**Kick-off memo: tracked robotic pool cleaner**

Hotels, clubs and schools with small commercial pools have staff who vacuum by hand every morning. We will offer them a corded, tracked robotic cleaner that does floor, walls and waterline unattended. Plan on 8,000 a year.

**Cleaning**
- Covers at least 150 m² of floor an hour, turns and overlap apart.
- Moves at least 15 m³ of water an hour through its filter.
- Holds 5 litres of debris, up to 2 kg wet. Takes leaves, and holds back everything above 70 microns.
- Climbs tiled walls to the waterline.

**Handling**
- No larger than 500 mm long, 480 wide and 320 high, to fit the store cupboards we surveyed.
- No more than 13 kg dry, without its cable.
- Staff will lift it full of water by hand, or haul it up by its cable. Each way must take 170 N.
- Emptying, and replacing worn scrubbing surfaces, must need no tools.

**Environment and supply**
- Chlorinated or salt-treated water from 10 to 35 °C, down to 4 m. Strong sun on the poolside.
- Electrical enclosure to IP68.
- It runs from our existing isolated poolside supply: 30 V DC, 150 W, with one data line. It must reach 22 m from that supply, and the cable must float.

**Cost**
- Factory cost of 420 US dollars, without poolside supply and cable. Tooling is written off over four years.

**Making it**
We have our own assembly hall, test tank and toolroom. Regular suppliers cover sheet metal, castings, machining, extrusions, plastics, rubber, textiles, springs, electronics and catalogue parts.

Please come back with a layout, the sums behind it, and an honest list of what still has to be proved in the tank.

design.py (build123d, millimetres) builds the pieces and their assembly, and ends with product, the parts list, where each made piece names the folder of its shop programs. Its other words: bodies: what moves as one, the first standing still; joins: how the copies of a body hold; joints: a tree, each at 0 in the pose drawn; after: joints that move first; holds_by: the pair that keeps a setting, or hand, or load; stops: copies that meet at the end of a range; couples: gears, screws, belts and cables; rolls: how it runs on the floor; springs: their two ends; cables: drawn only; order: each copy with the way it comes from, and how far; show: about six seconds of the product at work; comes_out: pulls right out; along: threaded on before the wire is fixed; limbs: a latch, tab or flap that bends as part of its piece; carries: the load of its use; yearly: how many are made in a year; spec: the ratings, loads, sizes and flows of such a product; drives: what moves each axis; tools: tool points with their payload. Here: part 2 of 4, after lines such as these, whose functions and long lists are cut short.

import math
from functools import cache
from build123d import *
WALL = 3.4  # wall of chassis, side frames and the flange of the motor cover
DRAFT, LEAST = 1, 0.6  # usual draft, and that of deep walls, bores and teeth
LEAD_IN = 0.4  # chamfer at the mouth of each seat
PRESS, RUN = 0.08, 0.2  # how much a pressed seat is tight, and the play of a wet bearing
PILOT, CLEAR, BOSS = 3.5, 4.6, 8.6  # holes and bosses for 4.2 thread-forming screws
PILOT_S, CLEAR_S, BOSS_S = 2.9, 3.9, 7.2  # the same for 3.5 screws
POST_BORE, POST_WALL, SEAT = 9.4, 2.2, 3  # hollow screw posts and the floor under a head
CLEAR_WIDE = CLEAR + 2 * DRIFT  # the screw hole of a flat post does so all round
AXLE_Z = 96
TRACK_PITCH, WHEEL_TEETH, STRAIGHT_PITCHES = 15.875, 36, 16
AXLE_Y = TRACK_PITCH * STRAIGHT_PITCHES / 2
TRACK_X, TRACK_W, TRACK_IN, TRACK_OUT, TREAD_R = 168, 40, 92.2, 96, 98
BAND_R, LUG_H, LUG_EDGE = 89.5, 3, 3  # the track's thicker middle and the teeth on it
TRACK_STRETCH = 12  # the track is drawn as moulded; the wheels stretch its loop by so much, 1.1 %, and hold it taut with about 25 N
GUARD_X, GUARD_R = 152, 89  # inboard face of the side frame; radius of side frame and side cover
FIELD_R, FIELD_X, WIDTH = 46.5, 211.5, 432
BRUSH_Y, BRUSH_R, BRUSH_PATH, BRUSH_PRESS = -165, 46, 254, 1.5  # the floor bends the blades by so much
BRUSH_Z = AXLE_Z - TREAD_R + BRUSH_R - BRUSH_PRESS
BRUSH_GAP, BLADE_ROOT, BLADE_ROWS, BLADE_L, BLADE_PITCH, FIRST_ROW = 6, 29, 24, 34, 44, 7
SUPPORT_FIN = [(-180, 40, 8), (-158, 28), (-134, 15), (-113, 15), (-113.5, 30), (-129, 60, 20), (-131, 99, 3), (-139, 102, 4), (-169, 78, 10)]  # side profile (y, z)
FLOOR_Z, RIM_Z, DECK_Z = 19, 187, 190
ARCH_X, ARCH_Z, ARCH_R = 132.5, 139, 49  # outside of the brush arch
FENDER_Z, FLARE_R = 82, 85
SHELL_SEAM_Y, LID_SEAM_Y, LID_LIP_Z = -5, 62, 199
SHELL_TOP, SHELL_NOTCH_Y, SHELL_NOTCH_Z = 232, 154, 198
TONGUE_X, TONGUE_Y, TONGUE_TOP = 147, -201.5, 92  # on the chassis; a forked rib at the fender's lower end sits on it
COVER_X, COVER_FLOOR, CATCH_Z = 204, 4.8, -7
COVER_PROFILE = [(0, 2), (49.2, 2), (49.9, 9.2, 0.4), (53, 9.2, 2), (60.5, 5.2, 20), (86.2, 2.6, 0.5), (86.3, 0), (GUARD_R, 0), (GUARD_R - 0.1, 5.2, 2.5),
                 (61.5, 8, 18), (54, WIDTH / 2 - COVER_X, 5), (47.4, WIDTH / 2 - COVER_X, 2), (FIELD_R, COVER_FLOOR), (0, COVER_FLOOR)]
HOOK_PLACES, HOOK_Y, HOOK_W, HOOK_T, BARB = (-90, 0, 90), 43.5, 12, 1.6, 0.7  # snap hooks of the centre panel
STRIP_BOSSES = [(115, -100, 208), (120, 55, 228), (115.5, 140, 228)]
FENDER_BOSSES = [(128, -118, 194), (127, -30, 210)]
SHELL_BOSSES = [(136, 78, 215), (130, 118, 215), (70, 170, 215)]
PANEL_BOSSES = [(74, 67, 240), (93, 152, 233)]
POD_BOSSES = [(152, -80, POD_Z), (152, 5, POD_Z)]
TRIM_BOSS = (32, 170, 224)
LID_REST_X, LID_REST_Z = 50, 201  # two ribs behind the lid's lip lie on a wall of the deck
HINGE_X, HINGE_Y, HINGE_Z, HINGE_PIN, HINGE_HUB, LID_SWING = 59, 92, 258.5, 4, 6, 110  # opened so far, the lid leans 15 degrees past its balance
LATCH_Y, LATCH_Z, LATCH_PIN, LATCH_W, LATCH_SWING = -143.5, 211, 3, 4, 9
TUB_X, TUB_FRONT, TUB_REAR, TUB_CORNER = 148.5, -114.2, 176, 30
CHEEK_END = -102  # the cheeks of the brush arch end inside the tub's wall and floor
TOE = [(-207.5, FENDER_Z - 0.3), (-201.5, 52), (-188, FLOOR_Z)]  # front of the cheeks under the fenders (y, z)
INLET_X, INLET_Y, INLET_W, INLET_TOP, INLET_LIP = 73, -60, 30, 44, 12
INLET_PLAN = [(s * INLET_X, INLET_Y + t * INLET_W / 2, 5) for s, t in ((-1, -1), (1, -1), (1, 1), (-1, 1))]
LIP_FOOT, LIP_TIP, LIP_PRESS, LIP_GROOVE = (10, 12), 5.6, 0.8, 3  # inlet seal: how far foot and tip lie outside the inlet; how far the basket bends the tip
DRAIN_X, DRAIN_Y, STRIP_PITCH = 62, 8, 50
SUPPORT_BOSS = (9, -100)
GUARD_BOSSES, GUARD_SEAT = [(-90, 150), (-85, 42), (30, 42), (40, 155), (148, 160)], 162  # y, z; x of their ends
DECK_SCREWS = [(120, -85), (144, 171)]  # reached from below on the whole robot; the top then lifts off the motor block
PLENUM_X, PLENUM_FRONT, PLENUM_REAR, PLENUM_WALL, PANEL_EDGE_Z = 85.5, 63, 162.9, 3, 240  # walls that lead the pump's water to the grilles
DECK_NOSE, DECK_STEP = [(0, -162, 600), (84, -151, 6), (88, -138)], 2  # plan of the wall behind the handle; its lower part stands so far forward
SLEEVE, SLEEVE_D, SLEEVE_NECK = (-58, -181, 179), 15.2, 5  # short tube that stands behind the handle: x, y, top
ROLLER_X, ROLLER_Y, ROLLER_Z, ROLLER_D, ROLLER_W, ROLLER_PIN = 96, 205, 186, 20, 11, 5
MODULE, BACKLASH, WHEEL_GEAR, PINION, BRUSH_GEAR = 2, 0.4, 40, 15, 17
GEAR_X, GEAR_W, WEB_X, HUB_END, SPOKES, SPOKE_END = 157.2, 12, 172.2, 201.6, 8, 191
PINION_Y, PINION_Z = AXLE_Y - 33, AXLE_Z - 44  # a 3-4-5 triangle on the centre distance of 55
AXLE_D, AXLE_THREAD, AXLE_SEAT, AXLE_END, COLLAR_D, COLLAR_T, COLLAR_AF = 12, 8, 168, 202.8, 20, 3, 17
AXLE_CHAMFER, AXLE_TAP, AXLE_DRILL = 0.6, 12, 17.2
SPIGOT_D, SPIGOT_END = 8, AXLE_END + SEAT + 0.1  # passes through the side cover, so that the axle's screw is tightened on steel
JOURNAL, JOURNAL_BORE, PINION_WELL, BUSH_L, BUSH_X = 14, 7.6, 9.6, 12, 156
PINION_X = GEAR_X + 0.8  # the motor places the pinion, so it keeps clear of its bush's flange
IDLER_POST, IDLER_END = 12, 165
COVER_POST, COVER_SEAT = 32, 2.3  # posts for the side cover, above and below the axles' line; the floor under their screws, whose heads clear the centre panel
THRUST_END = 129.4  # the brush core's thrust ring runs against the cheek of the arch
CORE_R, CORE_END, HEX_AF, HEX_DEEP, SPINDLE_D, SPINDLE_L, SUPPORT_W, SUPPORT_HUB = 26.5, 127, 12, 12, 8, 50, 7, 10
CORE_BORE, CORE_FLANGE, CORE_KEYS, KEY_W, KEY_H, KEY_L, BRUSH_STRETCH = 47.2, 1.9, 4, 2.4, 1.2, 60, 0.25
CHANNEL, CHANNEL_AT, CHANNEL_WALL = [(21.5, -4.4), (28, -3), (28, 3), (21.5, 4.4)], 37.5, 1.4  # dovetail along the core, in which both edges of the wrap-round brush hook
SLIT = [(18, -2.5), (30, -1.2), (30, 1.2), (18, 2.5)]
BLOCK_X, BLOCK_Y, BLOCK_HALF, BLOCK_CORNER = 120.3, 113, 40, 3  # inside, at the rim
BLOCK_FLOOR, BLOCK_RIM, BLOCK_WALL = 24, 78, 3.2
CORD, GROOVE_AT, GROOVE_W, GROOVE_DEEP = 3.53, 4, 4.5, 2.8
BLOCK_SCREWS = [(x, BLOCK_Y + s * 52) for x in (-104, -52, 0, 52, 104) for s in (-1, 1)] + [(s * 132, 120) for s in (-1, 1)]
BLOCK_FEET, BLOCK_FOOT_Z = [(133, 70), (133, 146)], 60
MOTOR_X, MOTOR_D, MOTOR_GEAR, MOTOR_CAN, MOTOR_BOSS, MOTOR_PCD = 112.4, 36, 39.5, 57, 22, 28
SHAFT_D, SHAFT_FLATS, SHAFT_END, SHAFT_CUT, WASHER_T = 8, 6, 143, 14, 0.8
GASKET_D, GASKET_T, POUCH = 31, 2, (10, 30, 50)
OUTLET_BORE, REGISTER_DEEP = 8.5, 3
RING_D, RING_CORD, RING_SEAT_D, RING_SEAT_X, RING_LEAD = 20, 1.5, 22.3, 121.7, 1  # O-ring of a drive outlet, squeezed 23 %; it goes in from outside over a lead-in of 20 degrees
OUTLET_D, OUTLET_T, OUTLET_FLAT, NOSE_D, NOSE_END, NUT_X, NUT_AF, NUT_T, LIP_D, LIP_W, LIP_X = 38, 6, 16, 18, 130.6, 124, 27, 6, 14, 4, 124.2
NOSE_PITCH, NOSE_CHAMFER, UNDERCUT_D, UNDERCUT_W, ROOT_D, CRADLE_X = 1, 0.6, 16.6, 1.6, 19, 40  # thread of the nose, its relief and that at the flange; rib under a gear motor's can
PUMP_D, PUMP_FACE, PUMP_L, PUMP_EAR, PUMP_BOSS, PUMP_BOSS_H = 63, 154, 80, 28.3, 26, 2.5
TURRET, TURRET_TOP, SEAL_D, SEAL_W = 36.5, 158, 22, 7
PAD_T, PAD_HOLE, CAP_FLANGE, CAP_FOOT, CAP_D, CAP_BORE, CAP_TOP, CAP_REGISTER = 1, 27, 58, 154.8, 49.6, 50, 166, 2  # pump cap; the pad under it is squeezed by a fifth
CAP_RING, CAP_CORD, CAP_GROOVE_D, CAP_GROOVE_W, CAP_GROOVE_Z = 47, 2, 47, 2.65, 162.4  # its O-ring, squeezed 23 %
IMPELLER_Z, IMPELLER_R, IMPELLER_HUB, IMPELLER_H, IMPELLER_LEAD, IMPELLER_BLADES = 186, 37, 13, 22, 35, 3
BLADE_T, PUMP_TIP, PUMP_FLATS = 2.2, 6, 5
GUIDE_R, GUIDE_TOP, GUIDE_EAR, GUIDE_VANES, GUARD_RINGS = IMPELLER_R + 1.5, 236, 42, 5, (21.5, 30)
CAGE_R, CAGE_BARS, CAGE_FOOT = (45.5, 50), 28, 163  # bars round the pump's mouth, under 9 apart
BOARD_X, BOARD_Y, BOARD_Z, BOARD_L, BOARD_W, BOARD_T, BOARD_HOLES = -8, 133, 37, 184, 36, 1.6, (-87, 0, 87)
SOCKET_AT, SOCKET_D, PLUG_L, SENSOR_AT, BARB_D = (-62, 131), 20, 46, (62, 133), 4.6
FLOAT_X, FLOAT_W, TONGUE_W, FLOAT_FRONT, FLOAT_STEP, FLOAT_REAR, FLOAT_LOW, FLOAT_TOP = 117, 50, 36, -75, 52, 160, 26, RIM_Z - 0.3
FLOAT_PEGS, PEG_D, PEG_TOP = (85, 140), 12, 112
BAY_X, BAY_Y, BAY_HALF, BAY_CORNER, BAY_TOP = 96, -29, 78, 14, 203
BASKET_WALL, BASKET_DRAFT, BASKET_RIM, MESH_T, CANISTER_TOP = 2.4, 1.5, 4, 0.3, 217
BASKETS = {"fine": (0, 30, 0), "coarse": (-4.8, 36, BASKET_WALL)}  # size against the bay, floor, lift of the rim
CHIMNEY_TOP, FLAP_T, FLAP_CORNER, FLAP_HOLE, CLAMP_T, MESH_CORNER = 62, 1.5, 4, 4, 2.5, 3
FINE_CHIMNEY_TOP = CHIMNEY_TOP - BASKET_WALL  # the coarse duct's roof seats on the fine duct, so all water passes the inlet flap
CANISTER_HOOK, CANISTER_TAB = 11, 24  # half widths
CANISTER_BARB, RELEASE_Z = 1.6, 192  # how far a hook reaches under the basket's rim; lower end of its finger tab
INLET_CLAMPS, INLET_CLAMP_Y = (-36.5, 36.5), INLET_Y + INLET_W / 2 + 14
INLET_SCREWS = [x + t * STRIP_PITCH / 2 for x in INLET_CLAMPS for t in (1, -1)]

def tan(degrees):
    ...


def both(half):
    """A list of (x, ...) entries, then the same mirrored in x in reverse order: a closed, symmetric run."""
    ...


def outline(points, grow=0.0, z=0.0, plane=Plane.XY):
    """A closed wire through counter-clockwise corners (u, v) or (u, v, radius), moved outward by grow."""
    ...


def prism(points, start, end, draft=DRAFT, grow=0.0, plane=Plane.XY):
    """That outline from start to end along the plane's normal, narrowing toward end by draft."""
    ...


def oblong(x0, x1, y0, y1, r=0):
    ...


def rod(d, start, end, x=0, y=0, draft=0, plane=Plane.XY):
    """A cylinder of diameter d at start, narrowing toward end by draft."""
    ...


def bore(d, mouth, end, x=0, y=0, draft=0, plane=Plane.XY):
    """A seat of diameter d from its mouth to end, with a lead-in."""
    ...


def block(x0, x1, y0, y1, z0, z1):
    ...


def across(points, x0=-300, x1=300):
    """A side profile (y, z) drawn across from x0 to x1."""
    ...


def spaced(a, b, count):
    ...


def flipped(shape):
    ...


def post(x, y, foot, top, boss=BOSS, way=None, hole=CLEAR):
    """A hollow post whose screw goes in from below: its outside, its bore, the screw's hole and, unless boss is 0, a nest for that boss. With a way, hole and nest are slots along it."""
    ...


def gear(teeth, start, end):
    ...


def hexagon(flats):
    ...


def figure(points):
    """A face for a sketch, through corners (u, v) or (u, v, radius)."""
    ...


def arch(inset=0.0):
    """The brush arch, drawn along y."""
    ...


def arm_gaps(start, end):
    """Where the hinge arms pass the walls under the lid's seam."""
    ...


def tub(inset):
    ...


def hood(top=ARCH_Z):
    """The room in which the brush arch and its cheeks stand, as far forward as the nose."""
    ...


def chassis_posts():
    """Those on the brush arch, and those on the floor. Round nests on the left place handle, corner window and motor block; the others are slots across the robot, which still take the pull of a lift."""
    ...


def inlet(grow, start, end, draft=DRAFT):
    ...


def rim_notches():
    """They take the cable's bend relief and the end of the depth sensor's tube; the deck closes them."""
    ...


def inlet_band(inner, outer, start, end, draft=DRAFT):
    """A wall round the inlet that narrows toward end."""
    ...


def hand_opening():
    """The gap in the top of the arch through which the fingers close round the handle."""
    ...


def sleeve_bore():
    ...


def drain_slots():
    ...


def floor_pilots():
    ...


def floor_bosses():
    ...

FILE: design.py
def make_chassis():
    on_arch, on_floor = chassis_posts()
    floor_top, lug = FLOOR_Z + WALL, ROLLER_W / 2 + 0.4
    with BuildPart() as chassis:
        add(tub(0))
        add(across([(TUB_FRONT + 1, 90), (TUB_FRONT + 2, RIM_Z + 1), (-130, RIM_Z + 1), (-130, 90)]) - arch(WALL / 2), mode=Mode.SUBTRACT)
        add((arch().fuse(*(p[0] for p in on_arch)) - arch(WALL)) & hood().fuse(block(-125, 125, -212, -120, ARCH_Z - 1, RIM_Z)))  # brush arch with its posts
        add((arch() - arch(WALL)) & block(-TUB_X, TUB_X, TUB_FRONT, CHEEK_END, FLOOR_Z, ARCH_Z))  # its cheeks run into the tub's corners, down to the floor
        toe = hood() & block(ARCH_X - 1, 160, -230, -170, FLOOR_Z, FENDER_Z - 0.3)
        toe -= Solid.extrude(Face(outline([(-199.2, FENDER_Z), (-160, FENDER_Z), (-160, FLOOR_Z - 1), (TOE[2][0] + 5, FLOOR_Z - 1), (TOE[1][0] + 4.4, TOE[1][1]), (-198.9, 63)][::-1], 0, 128, Plane.YZ)), (30, -0.5, 0))
        toe += prism(oblong(TONGUE_X - 3.5, TONGUE_X + 3.5, TONGUE_Y - 1.7, TONGUE_Y + 1.7), FENDER_Z - 1, TONGUE_TOP, 3)
        add([toe - arch(WALL / 2), flipped(toe - arch(WALL / 2))])
        add(hand_opening(), mode=Mode.SUBTRACT)
        add([rod(SLEEVE_D, ARCH_Z - 1, SLEEVE[2] - SLEEVE_NECK, *SLEEVE[:2], LEAST), rod(SLEEVE_D - 2.6, SLEEVE[2] - SLEEVE_NECK, SLEEVE[2], *SLEEVE[:2], LEAST)])
        add(sleeve_bore(), mode=Mode.SUBTRACT)
        for s in (1, -1):
            add(prism([(s * 136, 161.5), (s * 148.5, 161.5), (s * 148.5, 177, 5), (s * 126, 177)][::s], RIM_Z, RIM_Z - SEAT))  # ears for the deck
            add([rod(BOSS, s * GUARD_SEAT, s * (TUB_X - 3), y, z, -LEAST, Plane.YZ) for y, z in GUARD_BOSSES])
            for t in (1, -1):  # forks of the rear rollers
                x0, x1 = sorted((s * ROLLER_X + t * lug, s * ROLLER_X + t * (lug + WALL)))
                blade = prism(oblong(x0, x1, 170, 230), RIM_Z, 160, LEAST).fuse(prism(oblong(x0, x1, 170, 230), RIM_Z, 200, LEAST))
                add(blade & across([(TUB_REAR - 2, 164), (ROLLER_Y + 6.5, RIM_Z - 5), (ROLLER_Y + 7, RIM_Z), (ROLLER_Y + 6, ROLLER_Z + 7, 4), (ROLLER_Y - 7, ROLLER_Z + 7, 4), (ROLLER_Y - 14, RIM_Z), (TUB_REAR - 2, RIM_Z)]))
        add(tub(WALL), mode=Mode.SUBTRACT)
        add([inlet(2.8, floor_top - 1, INLET_TOP) & inlet(8, INLET_TOP - 26, INLET_TOP, 15), inlet(2.8, FLOOR_Z + 1, INLET_LIP), *(p[0] for p in on_floor)])
        add([rod(BOSS_S, floor_top - 1, 29, x, y, LEAST) for x, y in floor_bosses()])
        add([inlet_band(at, at + 2, floor_top - 1, floor_top + LIP_GROOVE) for at in (LIP_FOOT[0] - 1.9, LIP_FOOT[1] - 0.1)])  # the inlet seal's foot is gripped between these
        add([prism(oblong(x - 1.1, x + 1.1, -32, 150), floor_top - 1, BLOCK_FLOOR - 0.3) for x in (-110, -20, 20, 110)])  # floor ribs
        add([inlet(0, INLET_TOP + 1, INLET_LIP - 1), *(hole for p in on_arch + on_floor for hole in p[1:])], mode=Mode.SUBTRACT)
        add([*floor_pilots(), *drain_slots()], mode=Mode.SUBTRACT)
        with Locations(*[(x, y, RIM_Z) for x, y in both(DECK_SCREWS[1:])]):
            Hole(CLEAR / 2, 2 * SEAT)
        add([*chassis_side_holes(1), *chassis_side_holes(-1), *rim_notches()], mode=Mode.SUBTRACT)
    return chassis.part


def chassis_side_holes(s):
    holes = [rod(PILOT, s * (GUARD_SEAT + 1), s * (TUB_X - 1), y, z, LEAST, Plane.YZ) for y, z in GUARD_BOSSES]
    holes += [rod(JOURNAL + 8.15, s * 150, s * 142, PINION_Y, PINION_Z, DRAFT, Plane.YZ)]  # centres the boss of the pinion's bush on the motor block
    holes += [rod(JOURNAL + 2, s * 140, s * 128, BRUSH_Y, BRUSH_Z, DRAFT, Plane.YZ)]
    return [*holes, rod(ROLLER_PIN - PRESS, s * (ROLLER_X + 12), s * (ROLLER_X - 12), ROLLER_Y, ROLLER_Z, 0, Plane.YZ)]


def bay(grow, start, end, draft=BASKET_DRAFT):
    return prism(oblong(-BAY_X, BAY_X, BAY_Y - BAY_HALF, BAY_Y + BAY_HALF, BAY_CORNER), start, end, draft, grow)


def deck_nose(inset):
    """The two steps of the wall behind the handle."""
    upper, lower = (both([(x, y - forward * (y < -140), *r) for x, y, *r in DECK_NOSE]) for forward in (0, DECK_STEP))
    return [prism(upper, 162 - bool(inset), DECK_Z - inset, DRAFT, -inset), prism(lower, 162 - bool(inset), 181 - inset, DRAFT, 0.5 - inset)]


def lid_rest_wall():
    plan = both(DECK_NOSE)
    wall = prism(plan, DECK_Z - 1, LID_REST_Z, DRAFT, -0.8) - prism(plan, DECK_Z - 2, LID_REST_Z + 1, -DRAFT, -3.4)
    return wall & prism(oblong(-80, 80, -170, -145), DECK_Z - 2, LID_REST_Z + 1)


def rear_hooks():
    """They reach behind the chassis' rim, and take the cable's pull into the deck."""
    runs = [(-85, -76), (-48, 48), (76, 85)]
    lips = [prism(oblong(a, b, TUB_REAR + 0.1, TUB_REAR + 2.7), RIM_Z, RIM_Z - 6) for a, b in runs]
    return [*lips, *(prism(oblong(a, b, TUB_REAR, TUB_REAR + 2.7), RIM_Z, DECK_Z) for a, b in runs)]


def deck_posts():
    """One round nest places a strip or the rear panel, and their other nests are slots that point to it. The rear shell is placed lengthwise
    by two slots near its front seam, and sideways by one at the rear. The remaining bosses of shell and panel stand on flat posts."""
    foot, (shell_left, shell_right), (panel_left, panel_right) = DECK_Z - 1, both(SHELL_BOSSES[2:]), both(PANEL_BOSSES[1:])
    return [*(post(x, y, foot, z) for x, y, z in [*both([STRIP_BOSSES[1], *FENDER_BOSSES, *POD_BOSSES]), panel_left]),
            *(post(x, y, foot, z, way=Axis.Y) for x, y, z in [*both(STRIP_BOSSES[::2]), shell_left]),
            *(post(x, y, foot, z, way=Axis.X) for x, y, z in [*both(SHELL_BOSSES[:1]), panel_right]),
            *(post(x, y, foot, z, 0, hole=CLEAR_WIDE) for x, y, z in [*both([SHELL_BOSSES[1], PANEL_BOSSES[0]]), shell_right]),
            *(post(x, y, foot, z, BOSS_S) for x, y, z in both([TRIM_BOSS]))]


def guide_screws():
    return [(s * GUIDE_EAR, BLOCK_Y + t * GUIDE_EAR) for s in (1, -1) for t in (1, -1)]


def deck_pilots():
    return [rod(PILOT, RIM_Z - 1, DECK_Z + 12, x, y, LEAST) for x, y in [*both(DECK_SCREWS), *guide_screws()]]


def plenum():
    """Walls round the flow guide, up to the rear panel and the rear shell."""
    room, top = oblong(-PLENUM_X, PLENUM_X, PLENUM_FRONT, PLENUM_REAR), PANEL_EDGE_Z + 3.5
    walls = prism(oblong(-PLENUM_X, PLENUM_X, PLENUM_FRONT, PLENUM_REAR - 0.3), DECK_Z - 1, top, LEAST, PLENUM_WALL) - prism(room, DECK_Z - 2, top + 1, -LEAST)
    side_view = [(50, RIM_Z), (170, RIM_Z), (170, SHELL_TOP - 3.5), (161, SHELL_TOP - 3.5), (160.5, top - 0.2), (LID_SEAM_Y + 4, top - 0.2), (LID_SEAM_Y + 3.8, PANEL_EDGE_Z - 0.3), (50, PANEL_EDGE_Z - 0.3)]
    return (walls & across(side_view)).cut(*arm_gaps(top, 227))


def make_deck():
    posts, tapped = deck_posts(), [*both(DECK_SCREWS), *guide_screws()]
    with BuildPart() as deck:
        add(prism(both([(111, -146, 3), (133, -136, 3), (136, -111), (TUB_X, -104, 8), (TUB_X, -94), (160, -87, 6), (160, 28, 6), (150.5, 44), (150.5, 177.5, 6)]), RIM_Z, DECK_Z))
        skirt = oblong(-150.3, 150.3, 100, 177.3, 6)  # fills the notch of the rear shell
        add((prism(skirt, DECK_Z - 1, SHELL_NOTCH_Z - 0.3) - prism(skirt, DECK_Z - 2, SHELL_NOTCH_Z, -DRAFT, -2.6)) & prism(oblong(-170, 170, SHELL_NOTCH_Y - 8, 190), DECK_Z - 2, SHELL_NOTCH_Z))
        add([*deck_nose(0), *rear_hooks()])
        add([*deck_nose(3), prism(oblong(-120, 120, -146, -100), 161, RIM_Z, LEAST)], mode=Mode.SUBTRACT)
        add(lid_rest_wall())
        add([bay(3.4, DECK_Z - 1, BAY_TOP, DRAFT), plenum(), *(p[0] for p in posts)])
        add([rod(BOSS, DECK_Z - 1, DECK_Z + 11, x, y, LEAST) for x, y in tapped])
        for s in (1, -1):
            add(prism(oblong(*sorted((s * (TUB_X - WALL - 2.6), s * (TUB_X - WALL - 0.3))), -70, 130), RIM_Z + 1, RIM_Z - 4))  # lips that locate it in the chassis
            for t in (1, -1):  # hinge towers
                x0, x1 = sorted((s * HINGE_X + t * (HINGE_HUB - 0.4), s * HINGE_X + t * (HINGE_HUB + 3.8)))
                add(prism(oblong(x0, x1, 60, 120), DECK_Z - 1, 270, LEAST) & across([(HINGE_Y - 16, DECK_Z - 1), (HINGE_Y + 8, DECK_Z - 1), (HINGE_Y + 4.2, HINGE_Z + 4, 3.8), (HINGE_Y - 4.2, HINGE_Z + 4, 3.8)]))
        add([bay(0.5, BAY_TOP + 1, RIM_Z - 1), bore(2 * GUIDE_R + 6.2, RIM_Z, DECK_Z, 0, BLOCK_Y), *(hole for p in posts for hole in p[1:])], mode=Mode.SUBTRACT)
        add(deck_pilots(), mode=Mode.SUBTRACT)
        add(block(-4, 4, LATCH_Y - 9, LATCH_Y + 2.2, 182, 195), mode=Mode.SUBTRACT)  # keeper of the latch
        hook_room = prism(oblong(BAY_X + BASKET_RIM - CANISTER_BARB - 0.6, BAY_X + 8, BAY_Y - CANISTER_HOOK - 2, BAY_Y + CANISTER_HOOK + 2), BAY_TOP + 1, DECK_Z + 7)
        add([hook_room, flipped(hook_room)], mode=Mode.SUBTRACT)
        add([rod(HINGE_PIN + 0.2, s * (HINGE_X - 11), s * (HINGE_X + 11), HINGE_Y, HINGE_Z, 0, Plane.YZ) for s in (1, -1)], mode=Mode.SUBTRACT)
    return deck.part


def make_rear_roller():
    r, w, hub = ROLLER_D / 2, ROLLER_W / 2, ROLLER_PIN / 2 + 0.1
    half = [(hub, w), (hub + 2.2, w), (hub + 2.4, 1.3), (r - 2.8, 1.3), (r - 2.6, w), (r - 0.4, w, 1.5)]
    with BuildPart() as roller:
        with BuildSketch(Plane.XZ):
            add(figure([*half, (r, 0), *[(p[0], -p[1], *p[2:]) for p in reversed(half)]][::-1]))
        revolve(axis=Axis.Z)
    return roller.part


def make_clamp_strip():
    with BuildPart() as strip:
        with BuildSketch():
            SlotCenterToCenter(STRIP_PITCH + 12, 10)
            with GridLocations(STRIP_PITCH, 1, 2, 1):
                Circle(CLEAR_S / 2, mode=Mode.SUBTRACT)
        extrude(amount=CLAMP_T)
    return strip.part


def flap(half, reach, holes):
    """A rubber flap that is clamped along y = 0."""
    with BuildPart() as sheet:
        with BuildSketch():
            with Locations((0, reach / 2 - 3)):
                RectangleRounded(2 * half, reach + 6, FLAP_CORNER)
            with Locations(*[(x, 0) for x in holes]):
                Circle(FLAP_HOLE / 2, mode=Mode.SUBTRACT)
        extrude(amount=FLAP_T)
    return sheet.part


def inlet_seal_body(grows):
    """A solid through the inlet's outline, moved outward by grow at each (grow, z)."""
    return Solid.make_loft([outline(INLET_PLAN, grow, z) for grow, z in grows], ruled=True)


def inlet_seal_room():
    floor, top = FLOOR_Z + WALL, BASKETS["fine"][1] + LIP_PRESS
    return inlet_seal_body([(LIP_FOOT[0], floor), (LIP_FOOT[0] - 0.05, floor + LIP_GROOVE + 0.6), (LIP_TIP, top - 0.9), (LIP_TIP - 0.05, top)])


def make_inlet_seal():
    """Its lip leans in under the fine basket, so the pump's suction presses it on."""
    floor, top = FLOOR_Z + WALL, BASKETS["fine"][1] + LIP_PRESS
    with BuildPart() as seal:
        add(inlet_seal_body([(LIP_FOOT[1], floor), (LIP_FOOT[1] - 0.05, floor + LIP_GROOVE + 0.6), (LIP_TIP + 0.7, top)]))
        add(inlet_seal_room(), mode=Mode.SUBTRACT)
    return seal.part


def make_drain_flap():
    return flap(34, 39, (-STRIP_PITCH / 2, STRIP_PITCH / 2))


def make_inlet_flap():
    return flap(INLET_X + 4, INLET_W + 18, INLET_SCREWS)


# ================================================================ running gear: z points outward and counts from the robot's middle plane
def track_places(half):
    """One place for each pitch round a track with straights of twice that length; y points outward from the line between its bends."""
    r, count, places = (BAND_R + TRACK_OUT) / 2, STRAIGHT_PITCHES + WHEEL_TEETH // 2, []
    for k in range(count):
        run = (k + 0.5) * (2 * half + math.pi * r) / count
        bend = min(max(run - half, 0), math.pi * r)
        places.append(Pos(-min(run, half), 0) * Rot(0, 0, math.degrees(bend / r)) * Pos(-max(run - half - bend, 0), 0))
    return [Rot(0, 0, turn) * place for turn in (0, 180) for place in places]


def make_track():
    half = AXLE_Y - TRACK_STRETCH / 4
    with BuildPart() as track:
        with BuildSketch(Plane.XY.offset(TRACK_X)):
            SlotCenterToCenter(2 * half, 2 * TRACK_OUT)
            with Locations(*track_places(half)):
                Polygon((2.4, TRACK_OUT - 0.5), (1.2, TREAD_R), (-1.2, TREAD_R), (-2.4, TRACK_OUT - 0.5), align=None)  # tread ribs
            SlotCenterToCenter(2 * half, 2 * TRACK_IN, mode=Mode.SUBTRACT)
        extrude(amount=TRACK_W)
        with BuildSketch(Plane.XY.offset(TRACK_X + LUG_EDGE)):  # its teeth run between the rims of side frame and side cover
            SlotCenterToCenter(2 * half, 2 * TRACK_IN + 2)
            SlotCenterToCenter(2 * half, 2 * BAND_R, mode=Mode.SUBTRACT)
            with Locations(*track_places(half)):
                Polygon((4.7, BAND_R - LUG_H), (6, BAND_R + 1), (-6, BAND_R + 1), (-4.7, BAND_R - LUG_H), align=None)  # drive teeth
        extrude(amount=COVER_X - 1 - TRACK_X - LUG_EDGE)
    return track.part


def make_wheel():
    root, end, web, ring = BAND_R - LUG_H - 0.2, COVER_X - 1, WEB_X + 3.2, MODULE * (WHEEL_GEAR / 2 - 1.25) - 2.8
    teeth = [(r * math.cos(a + w / r), r * math.sin(a + w / r)) for a in spaced(0, 2 * math.pi, WHEEL_TEETH + 1)[:-1] for r, w in ((root, -2.3), (BAND_R, -1.5), (BAND_R, 1.5), (root, 2.3))]
    with BuildPart() as wheel:
        add(prism(teeth, WEB_X, end, LEAST))
        add(rod(2 * root - 6.4, end + 1, web, draft=LEAST), mode=Mode.SUBTRACT)
        add([rod(AXLE_D + 8.4, web - 1, HUB_END, draft=LEAST), rod(74, web - 1, SPOKE_END, draft=LEAST) - rod(68.6, SPOKE_END + 1, web - 2, draft=LEAST)])
        with PolarLocations(0, SPOKES):
            add(prism(oblong(9, root - 2, -1.3, 1.3), web - 1, SPOKE_END, LEAST))
        add(gear(WHEEL_GEAR, WEB_X, GEAR_X) - rod(2 * ring, GEAR_X - 1, WEB_X + 1, draft=LEAST))
        with PolarLocations(0, SPOKES, 180 / SPOKES):  # water drains through these windows
            add(prism([(50, -12, 5), (75, -22, 6), (75, 22, 6), (50, 12, 5)], web + 1, WEB_X - 1), mode=Mode.SUBTRACT)
        seat, middle = AXLE_D + 2 - PRESS, (WEB_X + HUB_END) / 2
        add([bore(seat, WEB_X, WEB_X + BUSH_L - 1), bore(seat, HUB_END, HUB_END - BUSH_L + 1), rod(AXLE_D + 1, middle, WEB_X, draft=-LEAST), rod(AXLE_D + 1, middle, HUB_END, draft=-LEAST)], mode=Mode.SUBTRACT)
    return wheel.part


def make_axle():
    end, collar, journal, thread, tip = SPIGOT_END, AXLE_SEAT + COLLAR_T, (AXLE_D - RUN) / 2, AXLE_THREAD / 2, GUARD_X - 1
    with BuildPart() as axle:
        with BuildSketch(Plane.XZ):
            add(figure([(0, tip), (thread - 1, tip), (thread, tip + 1), (thread, AXLE_SEAT), (COLLAR_D / 2, AXLE_SEAT), (COLLAR_D / 2, collar), (journal, collar),
                        (journal, AXLE_END - AXLE_CHAMFER), (journal - AXLE_CHAMFER, AXLE_END), (SPIGOT_D / 2, AXLE_END), (SPIGOT_D / 2, end - LEAD_IN), (SPIGOT_D / 2 - LEAD_IN, end), (0, end)]))
        revolve(axis=Axis.Z)
        with BuildSketch(Plane.XY.offset(AXLE_SEAT)):  # spanner flats
            with GridLocations(1, COLLAR_AF + 4, 1, 2):
                Rectangle(COLLAR_D, 4)
        extrude(amount=COLLAR_T, mode=Mode.SUBTRACT)
        with BuildSketch(Plane.XZ):
            add(figure([(0, end - AXLE_DRILL), (2.1, end - AXLE_DRILL + 2.1 / tan(59)), (2.1, end), (0, end)]))
        revolve(axis=Axis.Z, mode=Mode.SUBTRACT)
        with Locations((0, 0, end)):
            Hole(2.5, AXLE_TAP)  # M5
    return axle.part

def idler_place():
    """(y, z) of the idler: it meshes with the front wheel's gear and the brush gear, below both and behind the latter."""
    a, b, way = MODULE * (WHEEL_GEAR + BRUSH_GEAR) / 2, MODULE * BRUSH_GEAR, Vector(BRUSH_Y + AXLE_Y, BRUSH_Z - AXLE_Z)
    angle = math.atan2(way.Y, way.X) + math.acos((a * a + way.length ** 2 - b * b) / (2 * a * way.length))
    return -AXLE_Y + a * math.cos(angle), AXLE_Z + a * math.sin(angle)


def stadium(profile):
    """A section (radius, z) carried round the two axles."""
    face = Face(outline(profile, 0, 0, Plane((AXLE_Y, 0, 0), x_dir=(0, 1, 0), z_dir=(1, 0, 0))))
    half = [Solid.revolve(face, 180, Axis((AXLE_Y, 0, 0), (0, 0, -1))), Solid.extrude(face, (-2 * AXLE_Y, 0, 0))]
    return half[0].fuse(half[1], *(s.rotate(Axis.Z, 180) for s in half)).clean()


def side_frame_recesses():
    """What is cored from the side frame's inboard face: room for the axle nuts, the chassis bosses and under the cover posts."""
    cups = [rod(24, GUARD_X - 1, AXLE_SEAT - 4, s * AXLE_Y, 0, DRAFT) for s in (1, -1)]
    cups += [rod(BOSS + 1, GUARD_X - 1, GUARD_SEAT, y, z - AXLE_Z, DRAFT) for y, z in GUARD_BOSSES]
    return cups + [rod(10, GUARD_X - 1, AXLE_END - 15, 0, s * COVER_POST, DRAFT) for s in (1, -1)]


def bush_places():
    return [(PINION_Y, PINION_Z - AXLE_Z), (BRUSH_Y, BRUSH_Z - AXLE_Z)]


@cache
def make_left_side_frame():
    x, top, edge = GUARD_X, GUARD_X + WALL, TRACK_X + LUG_EDGE - 1
    idler = idler_place()[0], idler_place()[1] - AXLE_Z
    with BuildPart() as frame:
        add(stadium([(0, x), (GUARD_R - 0.3, x, 5), (GUARD_R, edge), (GUARD_R - 3, edge), (GUARD_R - 3.4, top, 2), (0, top)]))
        add([rod(30.4, top - 1, AXLE_SEAT, s * AXLE_Y, 0, DRAFT) for s in (1, -1)])
        add([rod(BOSS + 6, top - 1, GUARD_SEAT + SEAT, y, z - AXLE_Z, DRAFT) for y, z in GUARD_BOSSES])
        add([part for s in (1, -1) for part in (rod(15, top - 1, AXLE_END - 12, 0, s * COVER_POST, DRAFT), rod(BOSS + 0.3, AXLE_END - 13, AXLE_END, 0, s * COVER_POST, LEAST))])
        add([prism(oblong(-1.2, 1.2, -GUARD_R + 2, GUARD_R - 2), top - 1, edge - 2, LEAST), *(prism(oblong(-75, 60, s * COVER_POST - 1.2, s * COVER_POST + 1.2), top - 1, edge - 2, LEAST) for s in (1, -1))])  # ribs
        add([rod(IDLER_POST - 0.1, top - 1, IDLER_END, *idler, LEAST), *(rod(JOURNAL + 8, x + 1, BUSH_X - BUSH_L + 1, *p, LEAST) for p in bush_places()), *(rod(JOURNAL + 8, top - 1, BUSH_X, *p) for p in bush_places())])
        add([*side_frame_recesses(), *(bore(JOURNAL + 2 - PRESS, BUSH_X, 140, *p) for p in bush_places()), *(bore(AXLE_THREAD + 0.1, AXLE_SEAT, 150, s * AXLE_Y) for s in (1, -1))], mode=Mode.SUBTRACT)
        with Locations(*[(y, z - AXLE_Z) for y, z in GUARD_BOSSES]):
            Hole(CLEAR / 2)
        add([rod(PILOT, IDLER_END + 1, x - 1, *idler, LEAST), *(rod(PILOT, AXLE_END + 1, AXLE_END - 16, 0, s * COVER_POST, LEAST) for s in (1, -1))], mode=Mode.SUBTRACT)
    return frame.part


def make_right_side_frame():
    with BuildPart() as frame:
        add(make_left_side_frame())
        mirror(about=Plane.YZ, mode=Mode.REPLACE)
    return frame.part


def cover_screws():
    return [(s * AXLE_Y, 0, SPIGOT_D + 0.4, SEAT) for s in (1, -1)] + [(0, s * COVER_POST, CLEAR, COVER_SEAT) for s in (1, -1)]


def hook_slots():
    return [prism(oblong(x - HOOK_W / 2 - 1, x + HOOK_W / 2 + 1, *sorted((s * (HOOK_Y - 4), s * (HOOK_Y + 0.1)))), CATCH_Z - 1, COVER_FLOOR + 1, -LEAST) for x in HOOK_PLACES for s in (1, -1)]


def make_side_cover():
    """z counts from its inner edge."""
    seat = AXLE_END - COVER_X
    with BuildPart() as cover:
        add(stadium(COVER_PROFILE))
        add([rod(18, 3, seat, x, y, DRAFT) for x, y, d, floor in cover_screws()])
        add([prism(oblong(x - HOOK_W / 2, x + HOOK_W / 2, *sorted((s * HOOK_Y, s * (HOOK_Y + 2.6)))), 3, CATCH_Z, LEAST) for x in HOOK_PLACES for s in (1, -1)])  # catches
        add([part for x, y, d, floor in cover_screws() for part in (rod(13, 6, seat + floor, x, y, DRAFT), rod(d, -5, 6, x, y))], mode=Mode.SUBTRACT)
        add(hook_slots(), mode=Mode.SUBTRACT)
    return cover.part


def make_centre_panel():
    """Hides the cover's screws; its barbs have a ramp both ways, so it can be prised off. z counts as on the cover."""
    y, tip = HOOK_Y - 0.1, CATCH_Z - 4.5
    with BuildPart() as panel:
        with BuildSketch(Plane.XY.offset(COVER_FLOOR)):
            SlotCenterToCenter(2 * AXLE_Y, 2 * FIELD_R - 1)
        extrude(amount=FIELD_X - COVER_X - COVER_FLOOR, taper=DRAFT)
        hook = across([(y - HOOK_T - 0.2, COVER_FLOOR + 1), (y - HOOK_T, tip), (y - 0.6, tip), (y + BARB + 0.3, CATCH_Z - 1.5), (y + BARB + 0.3, CATCH_Z - 1), (y, CATCH_Z), (y, COVER_FLOOR + 1)], -10, 10)
        hook &= prism(oblong(-HOOK_W / 2, HOOK_W / 2, 30, 60), COVER_FLOOR + 1, tip - 1, LEAST)
        add([hook.moved(Pos(x, 0)).rotate(Axis.Z, a) for x in HOOK_PLACES for a in (0, 180)])
    return panel.part


def flats_bore(d, flats, mouth, floor):
    """A bore for a shaft with two flats; at its floor it has the shaft's size."""
    grow = abs(floor - mouth) * tan(LEAST)
    return rod(d + 2 * grow, mouth, floor, draft=LEAST) & prism(oblong(-flats / 2, flats / 2, -d, d), mouth, floor, LEAST, grow)


def hub_gear(teeth, inner_end, face):
    """A small gear on a journal, still without its bore, that reaches inboard from its face."""
    with BuildPart() as wheel:
        add([gear(teeth, face, face + GEAR_W), rod(JOURNAL - RUN, face, inner_end, draft=LEAST)])
        add(rod(MODULE * (teeth - 2.5) - 5.4, face + GEAR_W + 1, face + 2.8, draft=DRAFT), mode=Mode.SUBTRACT)
    return wheel.part


def make_drive_pinion():
    """It runs in its bush and floats on the motor's shaft; the washer is screwed to the shaft's end, not to the pinion."""
    start, floor = SHAFT_END - SHAFT_CUT + 0.5, SHAFT_END - RUN
    with BuildPart() as pinion:
        add(hub_gear(PINION, start, PINION_X))
        add(flats_bore(SHAFT_D + RUN, SHAFT_FLATS + RUN, start - 1, floor), mode=Mode.SUBTRACT)
        add(rod(PINION_WELL, floor, PINION_X + GEAR_W, draft=-LEAST), mode=Mode.SUBTRACT)
    return pinion.part


def make_brush_gear():
    start = CORE_END - HEX_DEEP
    with BuildPart() as wheel:
        add([hub_gear(BRUSH_GEAR, CORE_END + 0.5, GEAR_X), prism(hexagon(HEX_AF - 0.7), CORE_END + 0.5, start, LEAST)])
        add(rod(JOURNAL_BORE - 0.4, start + SEAT, GEAR_X + GEAR_W, draft=-LEAST), mode=Mode.SUBTRACT)
        with Locations((0, 0, start)):
            Hole(CLEAR_S / 2)
    return wheel.part


def make_idler():
    end, foot = GEAR_X + GEAR_W, GUARD_X + WALL + 0.2
    with BuildPart() as idler:
        add([gear(BRUSH_GEAR, GEAR_X, end), rod(IDLER_POST + 5.4, GEAR_X, foot)])
        add(rod(MODULE * (BRUSH_GEAR - 2.5) - 5.4, end + 1, GEAR_X + 2.8, draft=DRAFT), mode=Mode.SUBTRACT)
        add(rod(IDLER_POST + 5.4, GEAR_X + 1, IDLER_END - 0.3, draft=DRAFT))
        add(bore(IDLER_POST + RUN, foot, end, draft=LEAST), mode=Mode.SUBTRACT)
    return idler.part


# ================================================================ brushes: z points outward and counts from the middle plane
def keyed_drum(grow):
    """The outside of a brush core with its keys; it narrows toward the inner end, from which the sleeve is drawn on."""
    key = prism(oblong(CORE_R - 2.4, CORE_R + KEY_H + grow, -KEY_W / 2, KEY_W / 2), CORE_END, CORE_END - KEY_L, LEAST)
    return rod(2 * (CORE_R + grow), CORE_END, BRUSH_GAP, draft=LEAST).fuse(*(key.rotate(Axis.Z, k * 360 / CORE_KEYS) for k in range(CORE_KEYS)))


def channel(grow):
    """The dovetail along a brush core; it widens toward the inner end."""
    return prism(CHANNEL, CORE_END, BRUSH_GAP, -LEAST, grow).rotate(Axis.Z, CHANNEL_AT)


def channel_bulge(grow):
    """The wall round the channel, inside the core."""
    (floor, _), _, _, (_, half) = CHANNEL
    return prism([(floor, -half), (CORE_R + 4, -half - 2), (CORE_R + 4, half + 2), (floor, half)], BRUSH_GAP, CORE_END, -LEAST, (CORE_END - BRUSH_GAP) * tan(LEAST) + CHANNEL_WALL + grow).rotate(Axis.Z, CHANNEL_AT)


def brush_slit():
    return prism(SLIT, BRUSH_GAP, CORE_END, 0).rotate(Axis.Z, CHANNEL_AT)


def brush_skin(hand):
    """A soft wrap with rows of blades whose gaps wind toward the middle. Worn, it is peeled out of its channel and off the core, which stays in the robot."""
    blades = []
    for row in range(BLADE_ROWS):
        for k in range(-1, 3):
            start = BRUSH_GAP + ((row + FIRST_ROW) * 2 * BLADE_PITCH / BLADE_ROWS) % BLADE_PITCH + k * BLADE_PITCH
            z0, z1 = max(start, BRUSH_GAP), min(start + BLADE_L, BRUSH_PATH / 2)
            if z1 - z0 > 5:
                face = Face(outline([(BLADE_ROOT - 1, -1.1), (BRUSH_R, -0.7), (BRUSH_R, 0.7), (BLADE_ROOT - 1, 1.1)], 0, z0))
                blades.append(Solid.extrude(face, (0, 0, z1 - z0)).rotate(Axis.Z, hand * row * 360 / BLADE_ROWS))
    with BuildPart() as skin:
        add(rod(2 * BLADE_ROOT, BRUSH_GAP, BRUSH_PATH / 2).fuse(*blades))
        add([keyed_drum(-BRUSH_STRETCH) - channel(0), brush_slit()], mode=Mode.SUBTRACT)  # stretched on to the core
    return skin.part


def make_left_brush():
    return brush_skin(1)


def make_right_brush():
    return brush_skin(-1)


def make_brush_core():
    socket = CORE_END - HEX_DEEP
    with BuildPart() as core:
        add([keyed_drum(0), rod(2 * BLADE_ROOT - 1, CORE_END, CORE_END + CORE_FLANGE, draft=DRAFT)])  # this flange and the cap's shut the sleeve in
        add([rod(CORE_BORE, BRUSH_GAP, CORE_END - 1, draft=LEAST) - channel_bulge(0), channel(0)], mode=Mode.SUBTRACT)
        with Locations((0, 0, CORE_END)), PolarLocations(16.5, 3, CHANNEL_AT + 90, 270):
            Hole(3)  # it floods and drains here
        add([prism(hexagon(HEX_AF + 4.6), CORE_END, socket - 2.6, LEAST), rod(BOSS_S, socket - 2, socket - 12, draft=LEAST), rod(JOURNAL + 7, CORE_END, THRUST_END)])
        add([rod(JOURNAL + 1, CORE_END, THRUST_END), prism(hexagon(HEX_AF - 0.55), CORE_END + 0.5, socket, LEAST), rod(PILOT_S, socket + 1, socket - 13, draft=LEAST)], mode=Mode.SUBTRACT)
    return core.part


def make_brush_cap():
    """Closes the inner end of a brush core, and turns on the spindle; the support's hub keeps it from working out."""
    start, r, step, end = SUPPORT_W / 2 + 0.3, (CORE_BORE + PRESS) / 2, SUPPORT_HUB + 0.3, SPINDLE_L / 2 - 1
    with BuildPart() as cap:
        with BuildSketch(Plane.XY.offset(start)):
            Circle(BLADE_ROOT)
            with PolarLocations(BLADE_ROOT, BLADE_ROWS, 180 / BLADE_ROWS):
                Rectangle(4, 4.4)  # toothed rim
        extrude(amount=BRUSH_GAP - start)
        add(rod(2 * r, BRUSH_GAP, BRUSH_GAP + 12, draft=LEAST) - rod(2 * r - 4.6, BRUSH_GAP + 13, BRUSH_GAP - 1, draft=LEAST) - channel_bulge(RUN))  # spigot
        add([rod(SPINDLE_D + 12, BRUSH_GAP, step + 2.4, draft=DRAFT), rod(SPINDLE_D + 5.2, step, end, draft=LEAST)])
        add([rod(SPINDLE_D + 7, start - 1, step, draft=DRAFT), bore(SPINDLE_D + 0.5, step, end + 1, draft=LEAST)], mode=Mode.SUBTRACT)
    return cap.part


def make_centre_support():
    w, (x, y) = SUPPORT_W / 2, SUPPORT_BOSS
    with BuildPart() as support:
        add(prism(SUPPORT_FIN, 0, w, DRAFT, 0, Plane.YZ))
        add(prism(SUPPORT_FIN, w + 1, 1.5, DRAFT, -2.6, Plane.YZ), mode=Mode.SUBTRACT)
        add(rod(SPINDLE_D + 6, 0, SUPPORT_HUB, BRUSH_Y, BRUSH_Z, DRAFT, Plane.YZ))
        add(prism(oblong(-117, y + 6, FLOOR_Z - 4, FLOOR_Z), 0, x + 5, LEAST, 0, Plane.YZ))  # foot under the chassis
        add([bore(SPINDLE_D + 0.11, SUPPORT_HUB, -1, BRUSH_Y, BRUSH_Z, LEAST, Plane.YZ), rod(CLEAR_S, 10, 25, x, y, DRAFT)], mode=Mode.SUBTRACT)  # the spindle's knurl bites at the waist
        mirror(about=Plane.YZ)
    return support.part


# ================================================================ motor block
def block_plan(grow, start, end, draft=LEAST):
    return prism(oblong(-BLOCK_X, BLOCK_X, BLOCK_Y - BLOCK_HALF, BLOCK_Y + BLOCK_HALF, BLOCK_CORNER), start, end, draft, grow)


def block_flange(start, end):
    return prism(oblong(-138, 138, BLOCK_Y - 57, BLOCK_Y + 57, 16), start, end)


def make_motor_housing():
    floor, rim = BLOCK_FLOOR + BLOCK_WALL, BLOCK_RIM
    with BuildPart() as housing:
        add([block_plan(BLOCK_WALL, rim, BLOCK_FLOOR), block_flange(rim, rim - 3.2), block_plan(GROOVE_AT + GROOVE_W / 2 + 1.2, rim - 1, rim - GROOVE_DEEP - 2.2)])
        add([rod(BOSS, rim - 1, rim - 14, x, y, LEAST) for x, y in BLOCK_SCREWS])
        add([rod(BOSS + 0.3, rim - 1, BLOCK_FOOT_Z, x, y, LEAST) for x, y in both(BLOCK_FEET)])
        pad = [(PINION_Y - 18.6, PINION_Z - 18.6, 18), (PINION_Y + 18.6, PINION_Z - 18.6, 18), (PINION_Y + 19.2, rim - 2), (PINION_Y - 19.2, rim - 2)]
        add(block_plan(BLOCK_WALL + 1.1, rim, BLOCK_FLOOR) & across(pad))  # thicker round the outlets
        add([block_plan(0, rim + 0.01, floor), block_plan(GROOVE_AT + GROOVE_W / 2, rim + 1, rim - GROOVE_DEEP, DRAFT) - block_plan(GROOVE_AT - GROOVE_W / 2, rim - 4, rim + 2, DRAFT)], mode=Mode.SUBTRACT)
        add([rod(6.4, floor - 1, BOARD_Z, BOARD_X + x, BOARD_Y, LEAST) for x in BOARD_HOLES])
        add([prism(rib, floor - 1, floor + 16, LEAST) for rib in (oblong(106.8, 109.2, 119.4, BLOCK_Y + BLOCK_HALF + 1), oblong(108, BLOCK_X + 1, 119.4, 121.8))])  # pocket for the desiccant
        add([rib for s in (1, -1) for rib in motor_ribs(s)])
        add([rod(2.4, BOARD_Z + 1, floor, BOARD_X + x, BOARD_Y, LEAST) for x in BOARD_HOLES], mode=Mode.SUBTRACT)
        add([*(rod(PILOT, rim + 1, rim - 15, x, y, LEAST) for x, y in BLOCK_SCREWS), *(rod(PILOT, BLOCK_FOOT_Z - 1, rim - 2.5, x, y, LEAST) for x, y in both(BLOCK_FEET))], mode=Mode.SUBTRACT)
        add([*outlet_seat(1), *outlet_seat(-1)], mode=Mode.SUBTRACT)
    return housing.part


def motor_ribs(s):
    """A key under the outlet's flat takes a gear motor's torque, and a cradle the weight of its can."""
    floor, front, x = BLOCK_FLOOR + BLOCK_WALL - 1, BLOCK_Y - BLOCK_HALF - 1, s * (MOTOR_X + OUTLET_T / 2)
    key = prism(oblong(x - 1.5, x + 1.5, front, PINION_Y + 14), floor, PINION_Z - OUTLET_FLAT - 0.1, LEAST)
    cradle = prism(oblong(s * CRADLE_X - 1.2, s * CRADLE_X + 1.2, front, PINION_Y + 17), floor, PINION_Z - 10, LEAST)
    return key, cradle - rod(MOTOR_D + 0.1, -60, 60, PINION_Y, PINION_Z, 0, Plane.YZ)


def outlet_seat(s):
    """The hole for an outlet's land, the seat of its O-ring with its lead-in, and the face for its nut."""
    return [rod(d, s * start, s * end, PINION_Y, PINION_Z, draft, Plane.YZ) for d, start, end, draft in (
        (RING_D + RUN, NUT_X, MOTOR_X + OUTLET_T, 0), (RING_SEAT_D, RING_SEAT_X, NUT_X, 0), (RING_SEAT_D, NUT_X - RING_LEAD, NUT_X, -20), (NUT_AF + 8, NUT_X, NUT_X + 2, 0))]


def turret(inset):
    return prism(oblong(-TURRET, TURRET, BLOCK_Y - TURRET, BLOCK_Y + TURRET, 7), BLOCK_RIM - bool(inset), TURRET_TOP + BLOCK_WALL - inset, LEAST, BLOCK_WALL - inset)


def pump_screws():
    return [(s * PUMP_EAR, BLOCK_Y + t * PUMP_EAR) for s in (1, -1) for t in (1, -1)]


def float_pegs():
    foot = BLOCK_RIM + WALL
    return [rod(PEG_D, foot, PEG_TOP, x, y, DRAFT) - rod(PEG_D - 4.6, PEG_TOP, foot, x, y, DRAFT) for x, y in both([(FLOAT_X, y) for y in FLOAT_PEGS])]


def cap_seat():
    """The bore for the pump cap; its O-ring comes in from below over a lead-in of 20 degrees."""
    return [rod(CAP_BORE, CAP_TOP, TURRET_TOP, 0, BLOCK_Y, -LEAST), rod(CAP_BORE, TURRET_TOP + 1.8, TURRET_TOP, 0, BLOCK_Y, -20)]


def pump_pilots():
    return [rod(PILOT, PUMP_FACE - 1, PUMP_FACE + 13, x, y, LEAST) for x, y in pump_screws()]


def make_motor_cover():
    top, neck = BLOCK_RIM + WALL, TURRET_TOP + BLOCK_WALL
    with BuildPart() as cover:
        add([block_flange(BLOCK_RIM, top), turret(0), *float_pegs(), rod(CAP_BORE + 6.6, neck - 1, CAP_TOP, 0, BLOCK_Y, DRAFT)])
        add([prism(oblong(s * 38, s * 82, y - 1.2, y + 1.2)[::s], top - 1, top + 7, LEAST) for s in (1, -1) for y in (82, 148)])  # ribs
        add(turret(BLOCK_WALL), mode=Mode.SUBTRACT)
        add([boss for x, y in pump_screws() for boss in (rod(BOSS, PUMP_FACE, TURRET_TOP + 1, x, y, -LEAST), rod(BOSS + 0.2, neck - 1, PUMP_FACE + 15.5, x, y, LEAST))])
        add([*pump_pilots(), *cap_seat()], mode=Mode.SUBTRACT)
        with Locations((0, 0, top)), Locations(*BLOCK_SCREWS):
            Hole(CLEAR / 2)
        with Locations(SOCKET_AT):
            Hole(SOCKET_D / 2 + 0.15)  # M20 socket
        with Locations(SENSOR_AT):
            Hole(5.1)  # M10 sensor
    return cover.part


def make_pump_cap():
    """Centres the pump motor on its shaft seal, and leads the motor's 15 W of heat from its face to the water that the impeller draws: about 0.9 K a watt."""
    r, register, floor, seat = CAP_D / 2, PUMP_BOSS / 2 + 0.05, CAP_FOOT + CAP_REGISTER, CAP_TOP - SEAL_W
    low, high = CAP_GROOVE_Z - CAP_GROOVE_W / 2, CAP_GROOVE_Z + CAP_GROOVE_W / 2
    with BuildPart() as cap:
        with BuildSketch(Plane.XZ):
            add(figure([(OUTLET_BORE / 2, floor), (register, floor), (register, CAP_FOOT + LEAD_IN), (register + LEAD_IN, CAP_FOOT), (CAP_FLANGE / 2, CAP_FOOT), (CAP_FLANGE / 2, TURRET_TOP),
                        (r, TURRET_TOP), (r, low), (CAP_GROOVE_D / 2, low), (CAP_GROOVE_D / 2, high), (r, high), (r, CAP_TOP - LEAD_IN), (r - LEAD_IN, CAP_TOP),
                        (SEAL_D / 2 + LEAD_IN, CAP_TOP), (SEAL_D / 2, CAP_TOP - LEAD_IN), (SEAL_D / 2, seat), (OUTLET_BORE / 2, seat)]))
        revolve(axis=Axis.Z)
    return cap.part


def make_heat_pad():
    """Filled silicone of 3 W/m K between the pump motor's face and the cap."""
    return ring(PAD_HOLE, CAP_FLANGE, PAD_T)


def make_block_seal():
    """O-ring, as it lies in its groove."""
    path = outline(oblong(-BLOCK_X, BLOCK_X, BLOCK_Y - BLOCK_HALF, BLOCK_Y + BLOCK_HALF, BLOCK_CORNER), GROOVE_AT, BLOCK_RIM - GROOVE_DEEP + CORD / 2)
    with BuildPart() as ring:
        with BuildSketch(Plane(path @ 0, z_dir=path % 0)):
            Circle(CORD / 2)
        sweep(path=path)
    return ring.part


def outlet_screws():
    return [(MOTOR_PCD / 2 * math.cos(a), MOTOR_PCD / 2 * math.sin(a)) for a in (math.radians(45 + 90 * k) for k in range(4))]


def make_drive_outlet():
    """Carries a gear motor and its shaft seal through the housing's wall. Its nut seats on the land's shoulder, which sets the gasket's squeeze; its flat lies on the housing's key."""
    face, nose, r, register, seat, land = MOTOR_X + OUTLET_T, NOSE_D / 2, OUTLET_D / 2, MOTOR_BOSS / 2 + 0.05, LIP_X, RING_D / 2
    root = [(ROOT_D / 2, face), (ROOT_D / 2, face + UNDERCUT_W), (land, face + UNDERCUT_W)]
    relief = [(UNDERCUT_D / 2, NUT_X), (UNDERCUT_D / 2, NUT_X + UNDERCUT_W), (nose, NUT_X + UNDERCUT_W)]
    with BuildPart() as outlet:
        with BuildSketch(Plane.XZ):
            add(figure([(OUTLET_BORE / 2, MOTOR_X + REGISTER_DEEP), (register, MOTOR_X + REGISTER_DEEP), (register, MOTOR_X + LEAD_IN), (register + LEAD_IN, MOTOR_X), (r, MOTOR_X), (r, face),
                        *root, (land, NUT_X - LEAD_IN), (land - LEAD_IN, NUT_X), *relief, (nose, NOSE_END - NOSE_CHAMFER), (nose - NOSE_CHAMFER, NOSE_END),
                        (LIP_D / 2 + LEAD_IN, NOSE_END), (LIP_D / 2, NOSE_END - LEAD_IN), (LIP_D / 2, seat), (OUTLET_BORE / 2, seat)]))
        revolve(axis=Axis.Z)
        split(bisect_by=Plane.YZ.offset(OUTLET_FLAT), keep=Keep.BOTTOM)
        with Locations(Plane.XY.offset(face)):
            with Locations(*outlet_screws()):
                CounterSinkHole(1.7, 3.4, counter_sink_angle=90)
    return outlet.part


def o_ring(inside, cord):
    with BuildPart() as ring:
        Torus((inside + cord) / 2, cord / 2)
    return ring.part


def make_outlet_gasket():
    """Beds the outlet's flange on the housing's drafted wall."""
    with BuildPart() as gasket:
        with BuildSketch():
            Circle(GASKET_D / 2)
            Circle(RING_D / 2, mode=Mode.SUBTRACT)
        extrude(amount=GASKET_T)
    return gasket.part


def blade_ramp(start, end, radii, top, bottom):
    """A sector that rises with the impeller's lead; top and bottom count from a blade's middle surface, or bottom is None for a flat base."""
    wires = []
    for a in spaced(start, end, 9):
        z, way = IMPELLER_Z + 3 + a * IMPELLER_LEAD / 360, Vector(math.cos(math.radians(a)), -math.sin(math.radians(a)))
        low = IMPELLER_Z - 40 if bottom is None else z + bottom
        wires.append(Wire.make_polygon([way * r + Vector(0, 0, h) for r, h in ((radii[0], low), (radii[1], low), (radii[1], z + top), (radii[0], z + top))]))
    return Solid.make_loft(wires)


def impeller_parting():
    span = 360 / IMPELLER_BLADES
    return [blade_ramp(0, span, (IMPELLER_HUB - 1.5, 110), 0, None).rotate(Axis.Z, k * span) for k in range(IMPELLER_BLADES)]


def make_impeller():
    """Its blades are a left-hand helix: turned counter-clockwise from above, which keeps its screw tight, it lifts about 17 cubic metres an hour on 65 W (0.22 N m at 2800 rpm)."""
    top, seat = IMPELLER_Z + IMPELLER_H, IMPELLER_Z + IMPELLER_H - 10
    with BuildPart() as impeller:
        add(rod(2 * IMPELLER_HUB, IMPELLER_Z, top + 2, draft=DRAFT))
        add([rod(2 * IMPELLER_HUB + 0.05, IMPELLER_Z, top + 2, draft=-DRAFT) & ramp for ramp in impeller_parting()])  # under the blades its draft runs the other way
        with PolarLocations(0, IMPELLER_BLADES):
            add(blade_ramp(8, 360 / IMPELLER_BLADES - 8, (IMPELLER_HUB - 1, IMPELLER_R), BLADE_T / 2, -BLADE_T / 2))
        add([rod(2 * IMPELLER_HUB - 5, IMPELLER_Z - 1, seat, draft=DRAFT) - rod(PUMP_TIP + 5.4, seat + 1, IMPELLER_Z - 2, draft=DRAFT), rod(2 * IMPELLER_HUB - 5.6, top + 3, seat + SEAT, draft=DRAFT)], mode=Mode.SUBTRACT)
        add(flats_bore(PUMP_TIP, PUMP_FLATS, IMPELLER_Z - 1, seat), mode=Mode.SUBTRACT)
        with Locations((0, 0, seat)):
            Hole(1.7)  # M3
    return impeller.part


def make_flow_guide():
    """Bell mouth, shroud and guide vanes, with a finger guard at each end; its axis is z."""
    r, low, vanes = GUIDE_R, RIM_Z - 3, IMPELLER_Z + IMPELLER_H + 7
    with BuildPart() as guide:
        with BuildSketch(Plane.XZ):
            add(figure([(r, low, 4), (CAGE_R[1] + 1, low), (CAGE_R[1] + 1, RIM_Z), (r + 2.8, RIM_Z, 1), (r + 2.1, GUIDE_TOP), (r - 0.6, GUIDE_TOP)]))
        revolve(axis=Axis.Z)
        with PolarLocations(0, 4, 45):  # ears
            add(prism(oblong(r + 5, GUIDE_EAR * math.sqrt(2) + 5.5, -5.5, 5.5, 3), low, RIM_Z))
        with PolarLocations(0, CAGE_BARS):
            add(prism(oblong(*CAGE_R, -1.3, 1.3), low, CAGE_FOOT, LEAST))
        with PolarLocations(0, GUIDE_VANES):
            add(prism(oblong(10, r + 0.6, -1.3, 1.3), GUIDE_TOP, vanes, LEAST))
        add(rod(2 * IMPELLER_HUB, GUIDE_TOP, vanes, draft=LEAST))
        add([rod(2 * ring + 1.8, GUIDE_TOP, GUIDE_TOP - 6, draft=DRAFT) - rod(2 * ring - 1.6, GUIDE_TOP - 7, GUIDE_TOP + 1, draft=DRAFT) for ring in GUARD_RINGS])
        add(rod(2 * IMPELLER_HUB - 5.4, vanes - 1, GUIDE_TOP - 2.5, draft=LEAST), mode=Mode.SUBTRACT)
        with Locations((0, 0, RIM_Z)), GridLocations(2 * GUIDE_EAR, 2 * GUIDE_EAR, 2, 2):
            Hole(CLEAR / 2)
    return guide.part


def make_float():
    """Two of them, over the motor block and beside the canister, leave the robot about 0.3 kg under water, which its pump holds on a wall. Its middle plane is x = 0."""
    w, t, base = FLOAT_W / 2, TONGUE_W / 2, BLOCK_RIM + WALL + 4  # clear of the screw heads on the motor cover
    with BuildPart() as foam:
        with BuildSketch(Plane.XY.offset(FLOAT_TOP)):
            add(figure(both([(t, FLOAT_FRONT, 8), (t, FLOAT_STEP + 4), (w, FLOAT_STEP + 14), (w, FLOAT_REAR, 8)])))
        extrude(amount=FLOAT_LOW - FLOAT_TOP, taper=DRAFT)
        fillet(foam.edges().group_by(Axis.Z)[0], 3)
        add(across([(FLOAT_STEP - 1, FLOAT_LOW - 1), (2 * FLOAT_REAR, FLOAT_LOW - 1), (2 * FLOAT_REAR, base), (FLOAT_STEP, base, 3)]), mode=Mode.SUBTRACT)
        add([rod(PEG_D - 0.4, BLOCK_RIM + WALL, PEG_TOP, 0, y, DRAFT) for y in FLOAT_PEGS], mode=Mode.SUBTRACT)  # the foam grips its pegs
    return foam.part


def make_board():
    with BuildPart() as board:
        with BuildSketch():
            Rectangle(BOARD_L, BOARD_W)
            with Locations(*[(x, 0) for x in BOARD_HOLES]):
                Circle(1.6, mode=Mode.SUBTRACT)
        extrude(amount=BOARD_T)
    return board.part


# ================================================================ canister
def basket_body(kind, inset):
    grow, floor, lift = BASKETS[kind]
    return bay(grow - inset, BAY_TOP + lift + BASKET_WALL + bool(inset), floor + inset)


def basket_wall(kind, turn):
    """The inner face of a basket's wall: origin 1 above the rim, y up the wall, z inward; and the half width of its flat part."""
    grow, floor, lift = BASKETS[kind]
    out, half = ((BAY_X, BAY_HALF), (BAY_HALF, BAY_X))[turn % 180 > 0]
    way, top = Vector(1, 0, 0).rotate(Axis.Z, turn), BAY_TOP + lift + BASKET_WALL + 1
    origin = Vector(0, BAY_Y, top) + way * (out + grow - BASKET_WALL)
    return Plane(origin, x_dir=way.cross(Vector(0, 0, 1)), z_dir=-way + Vector(0, 0, tan(BASKET_DRAFT))), half - BAY_CORNER


def mesh_span(kind):
    """From where to where the mesh reaches, down the wall."""
    return -8, BASKETS[kind][1] + 8 - BAY_TOP - BASKETS[kind][2] - BASKET_WALL


def basket_windows(kind, turn):
    plane, half = basket_wall(kind, turn)
    top, bottom = mesh_span(kind)
    columns, rows = spaced(3 - half, half - 3, 4 + (turn % 180 > 0)), spaced(bottom + 2, top - 2, 4)
    return [prism(oblong(a + 2.5, b - 2.5, c + 2.5, d - 2.5, 3), 0.01, -4, -3, 0, plane) for a, b in zip(columns, columns[1:]) for c, d in zip(rows, rows[1:])]


def chimney(kind, inset):
    """The duct that stands over the chassis inlet."""
    grow, top = {"fine": (5.8, FINE_CHIMNEY_TOP), "coarse": (9, CHIMNEY_TOP)}[kind]
    body = inlet(grow - inset, BASKETS[kind][1] + 1 - 2 * bool(inset), top + bool(inset) - (kind == "coarse") * (inset + bool(inset)))
    if kind == "coarse":
        body = body.fuse(prism(oblong(-INLET_X - 2, INLET_X + 2, INLET_Y, INLET_CLAMP_Y + 8.5, 4), BASKETS[kind][1] + 1 - 2 * bool(inset), top - inset, DRAFT, -inset))
    return body


def flap_pilots():
    return [rod(PILOT_S, CHIMNEY_TOP + 1, CHIMNEY_TOP - 11, x, INLET_CLAMP_Y, LEAST) for x in INLET_SCREWS]
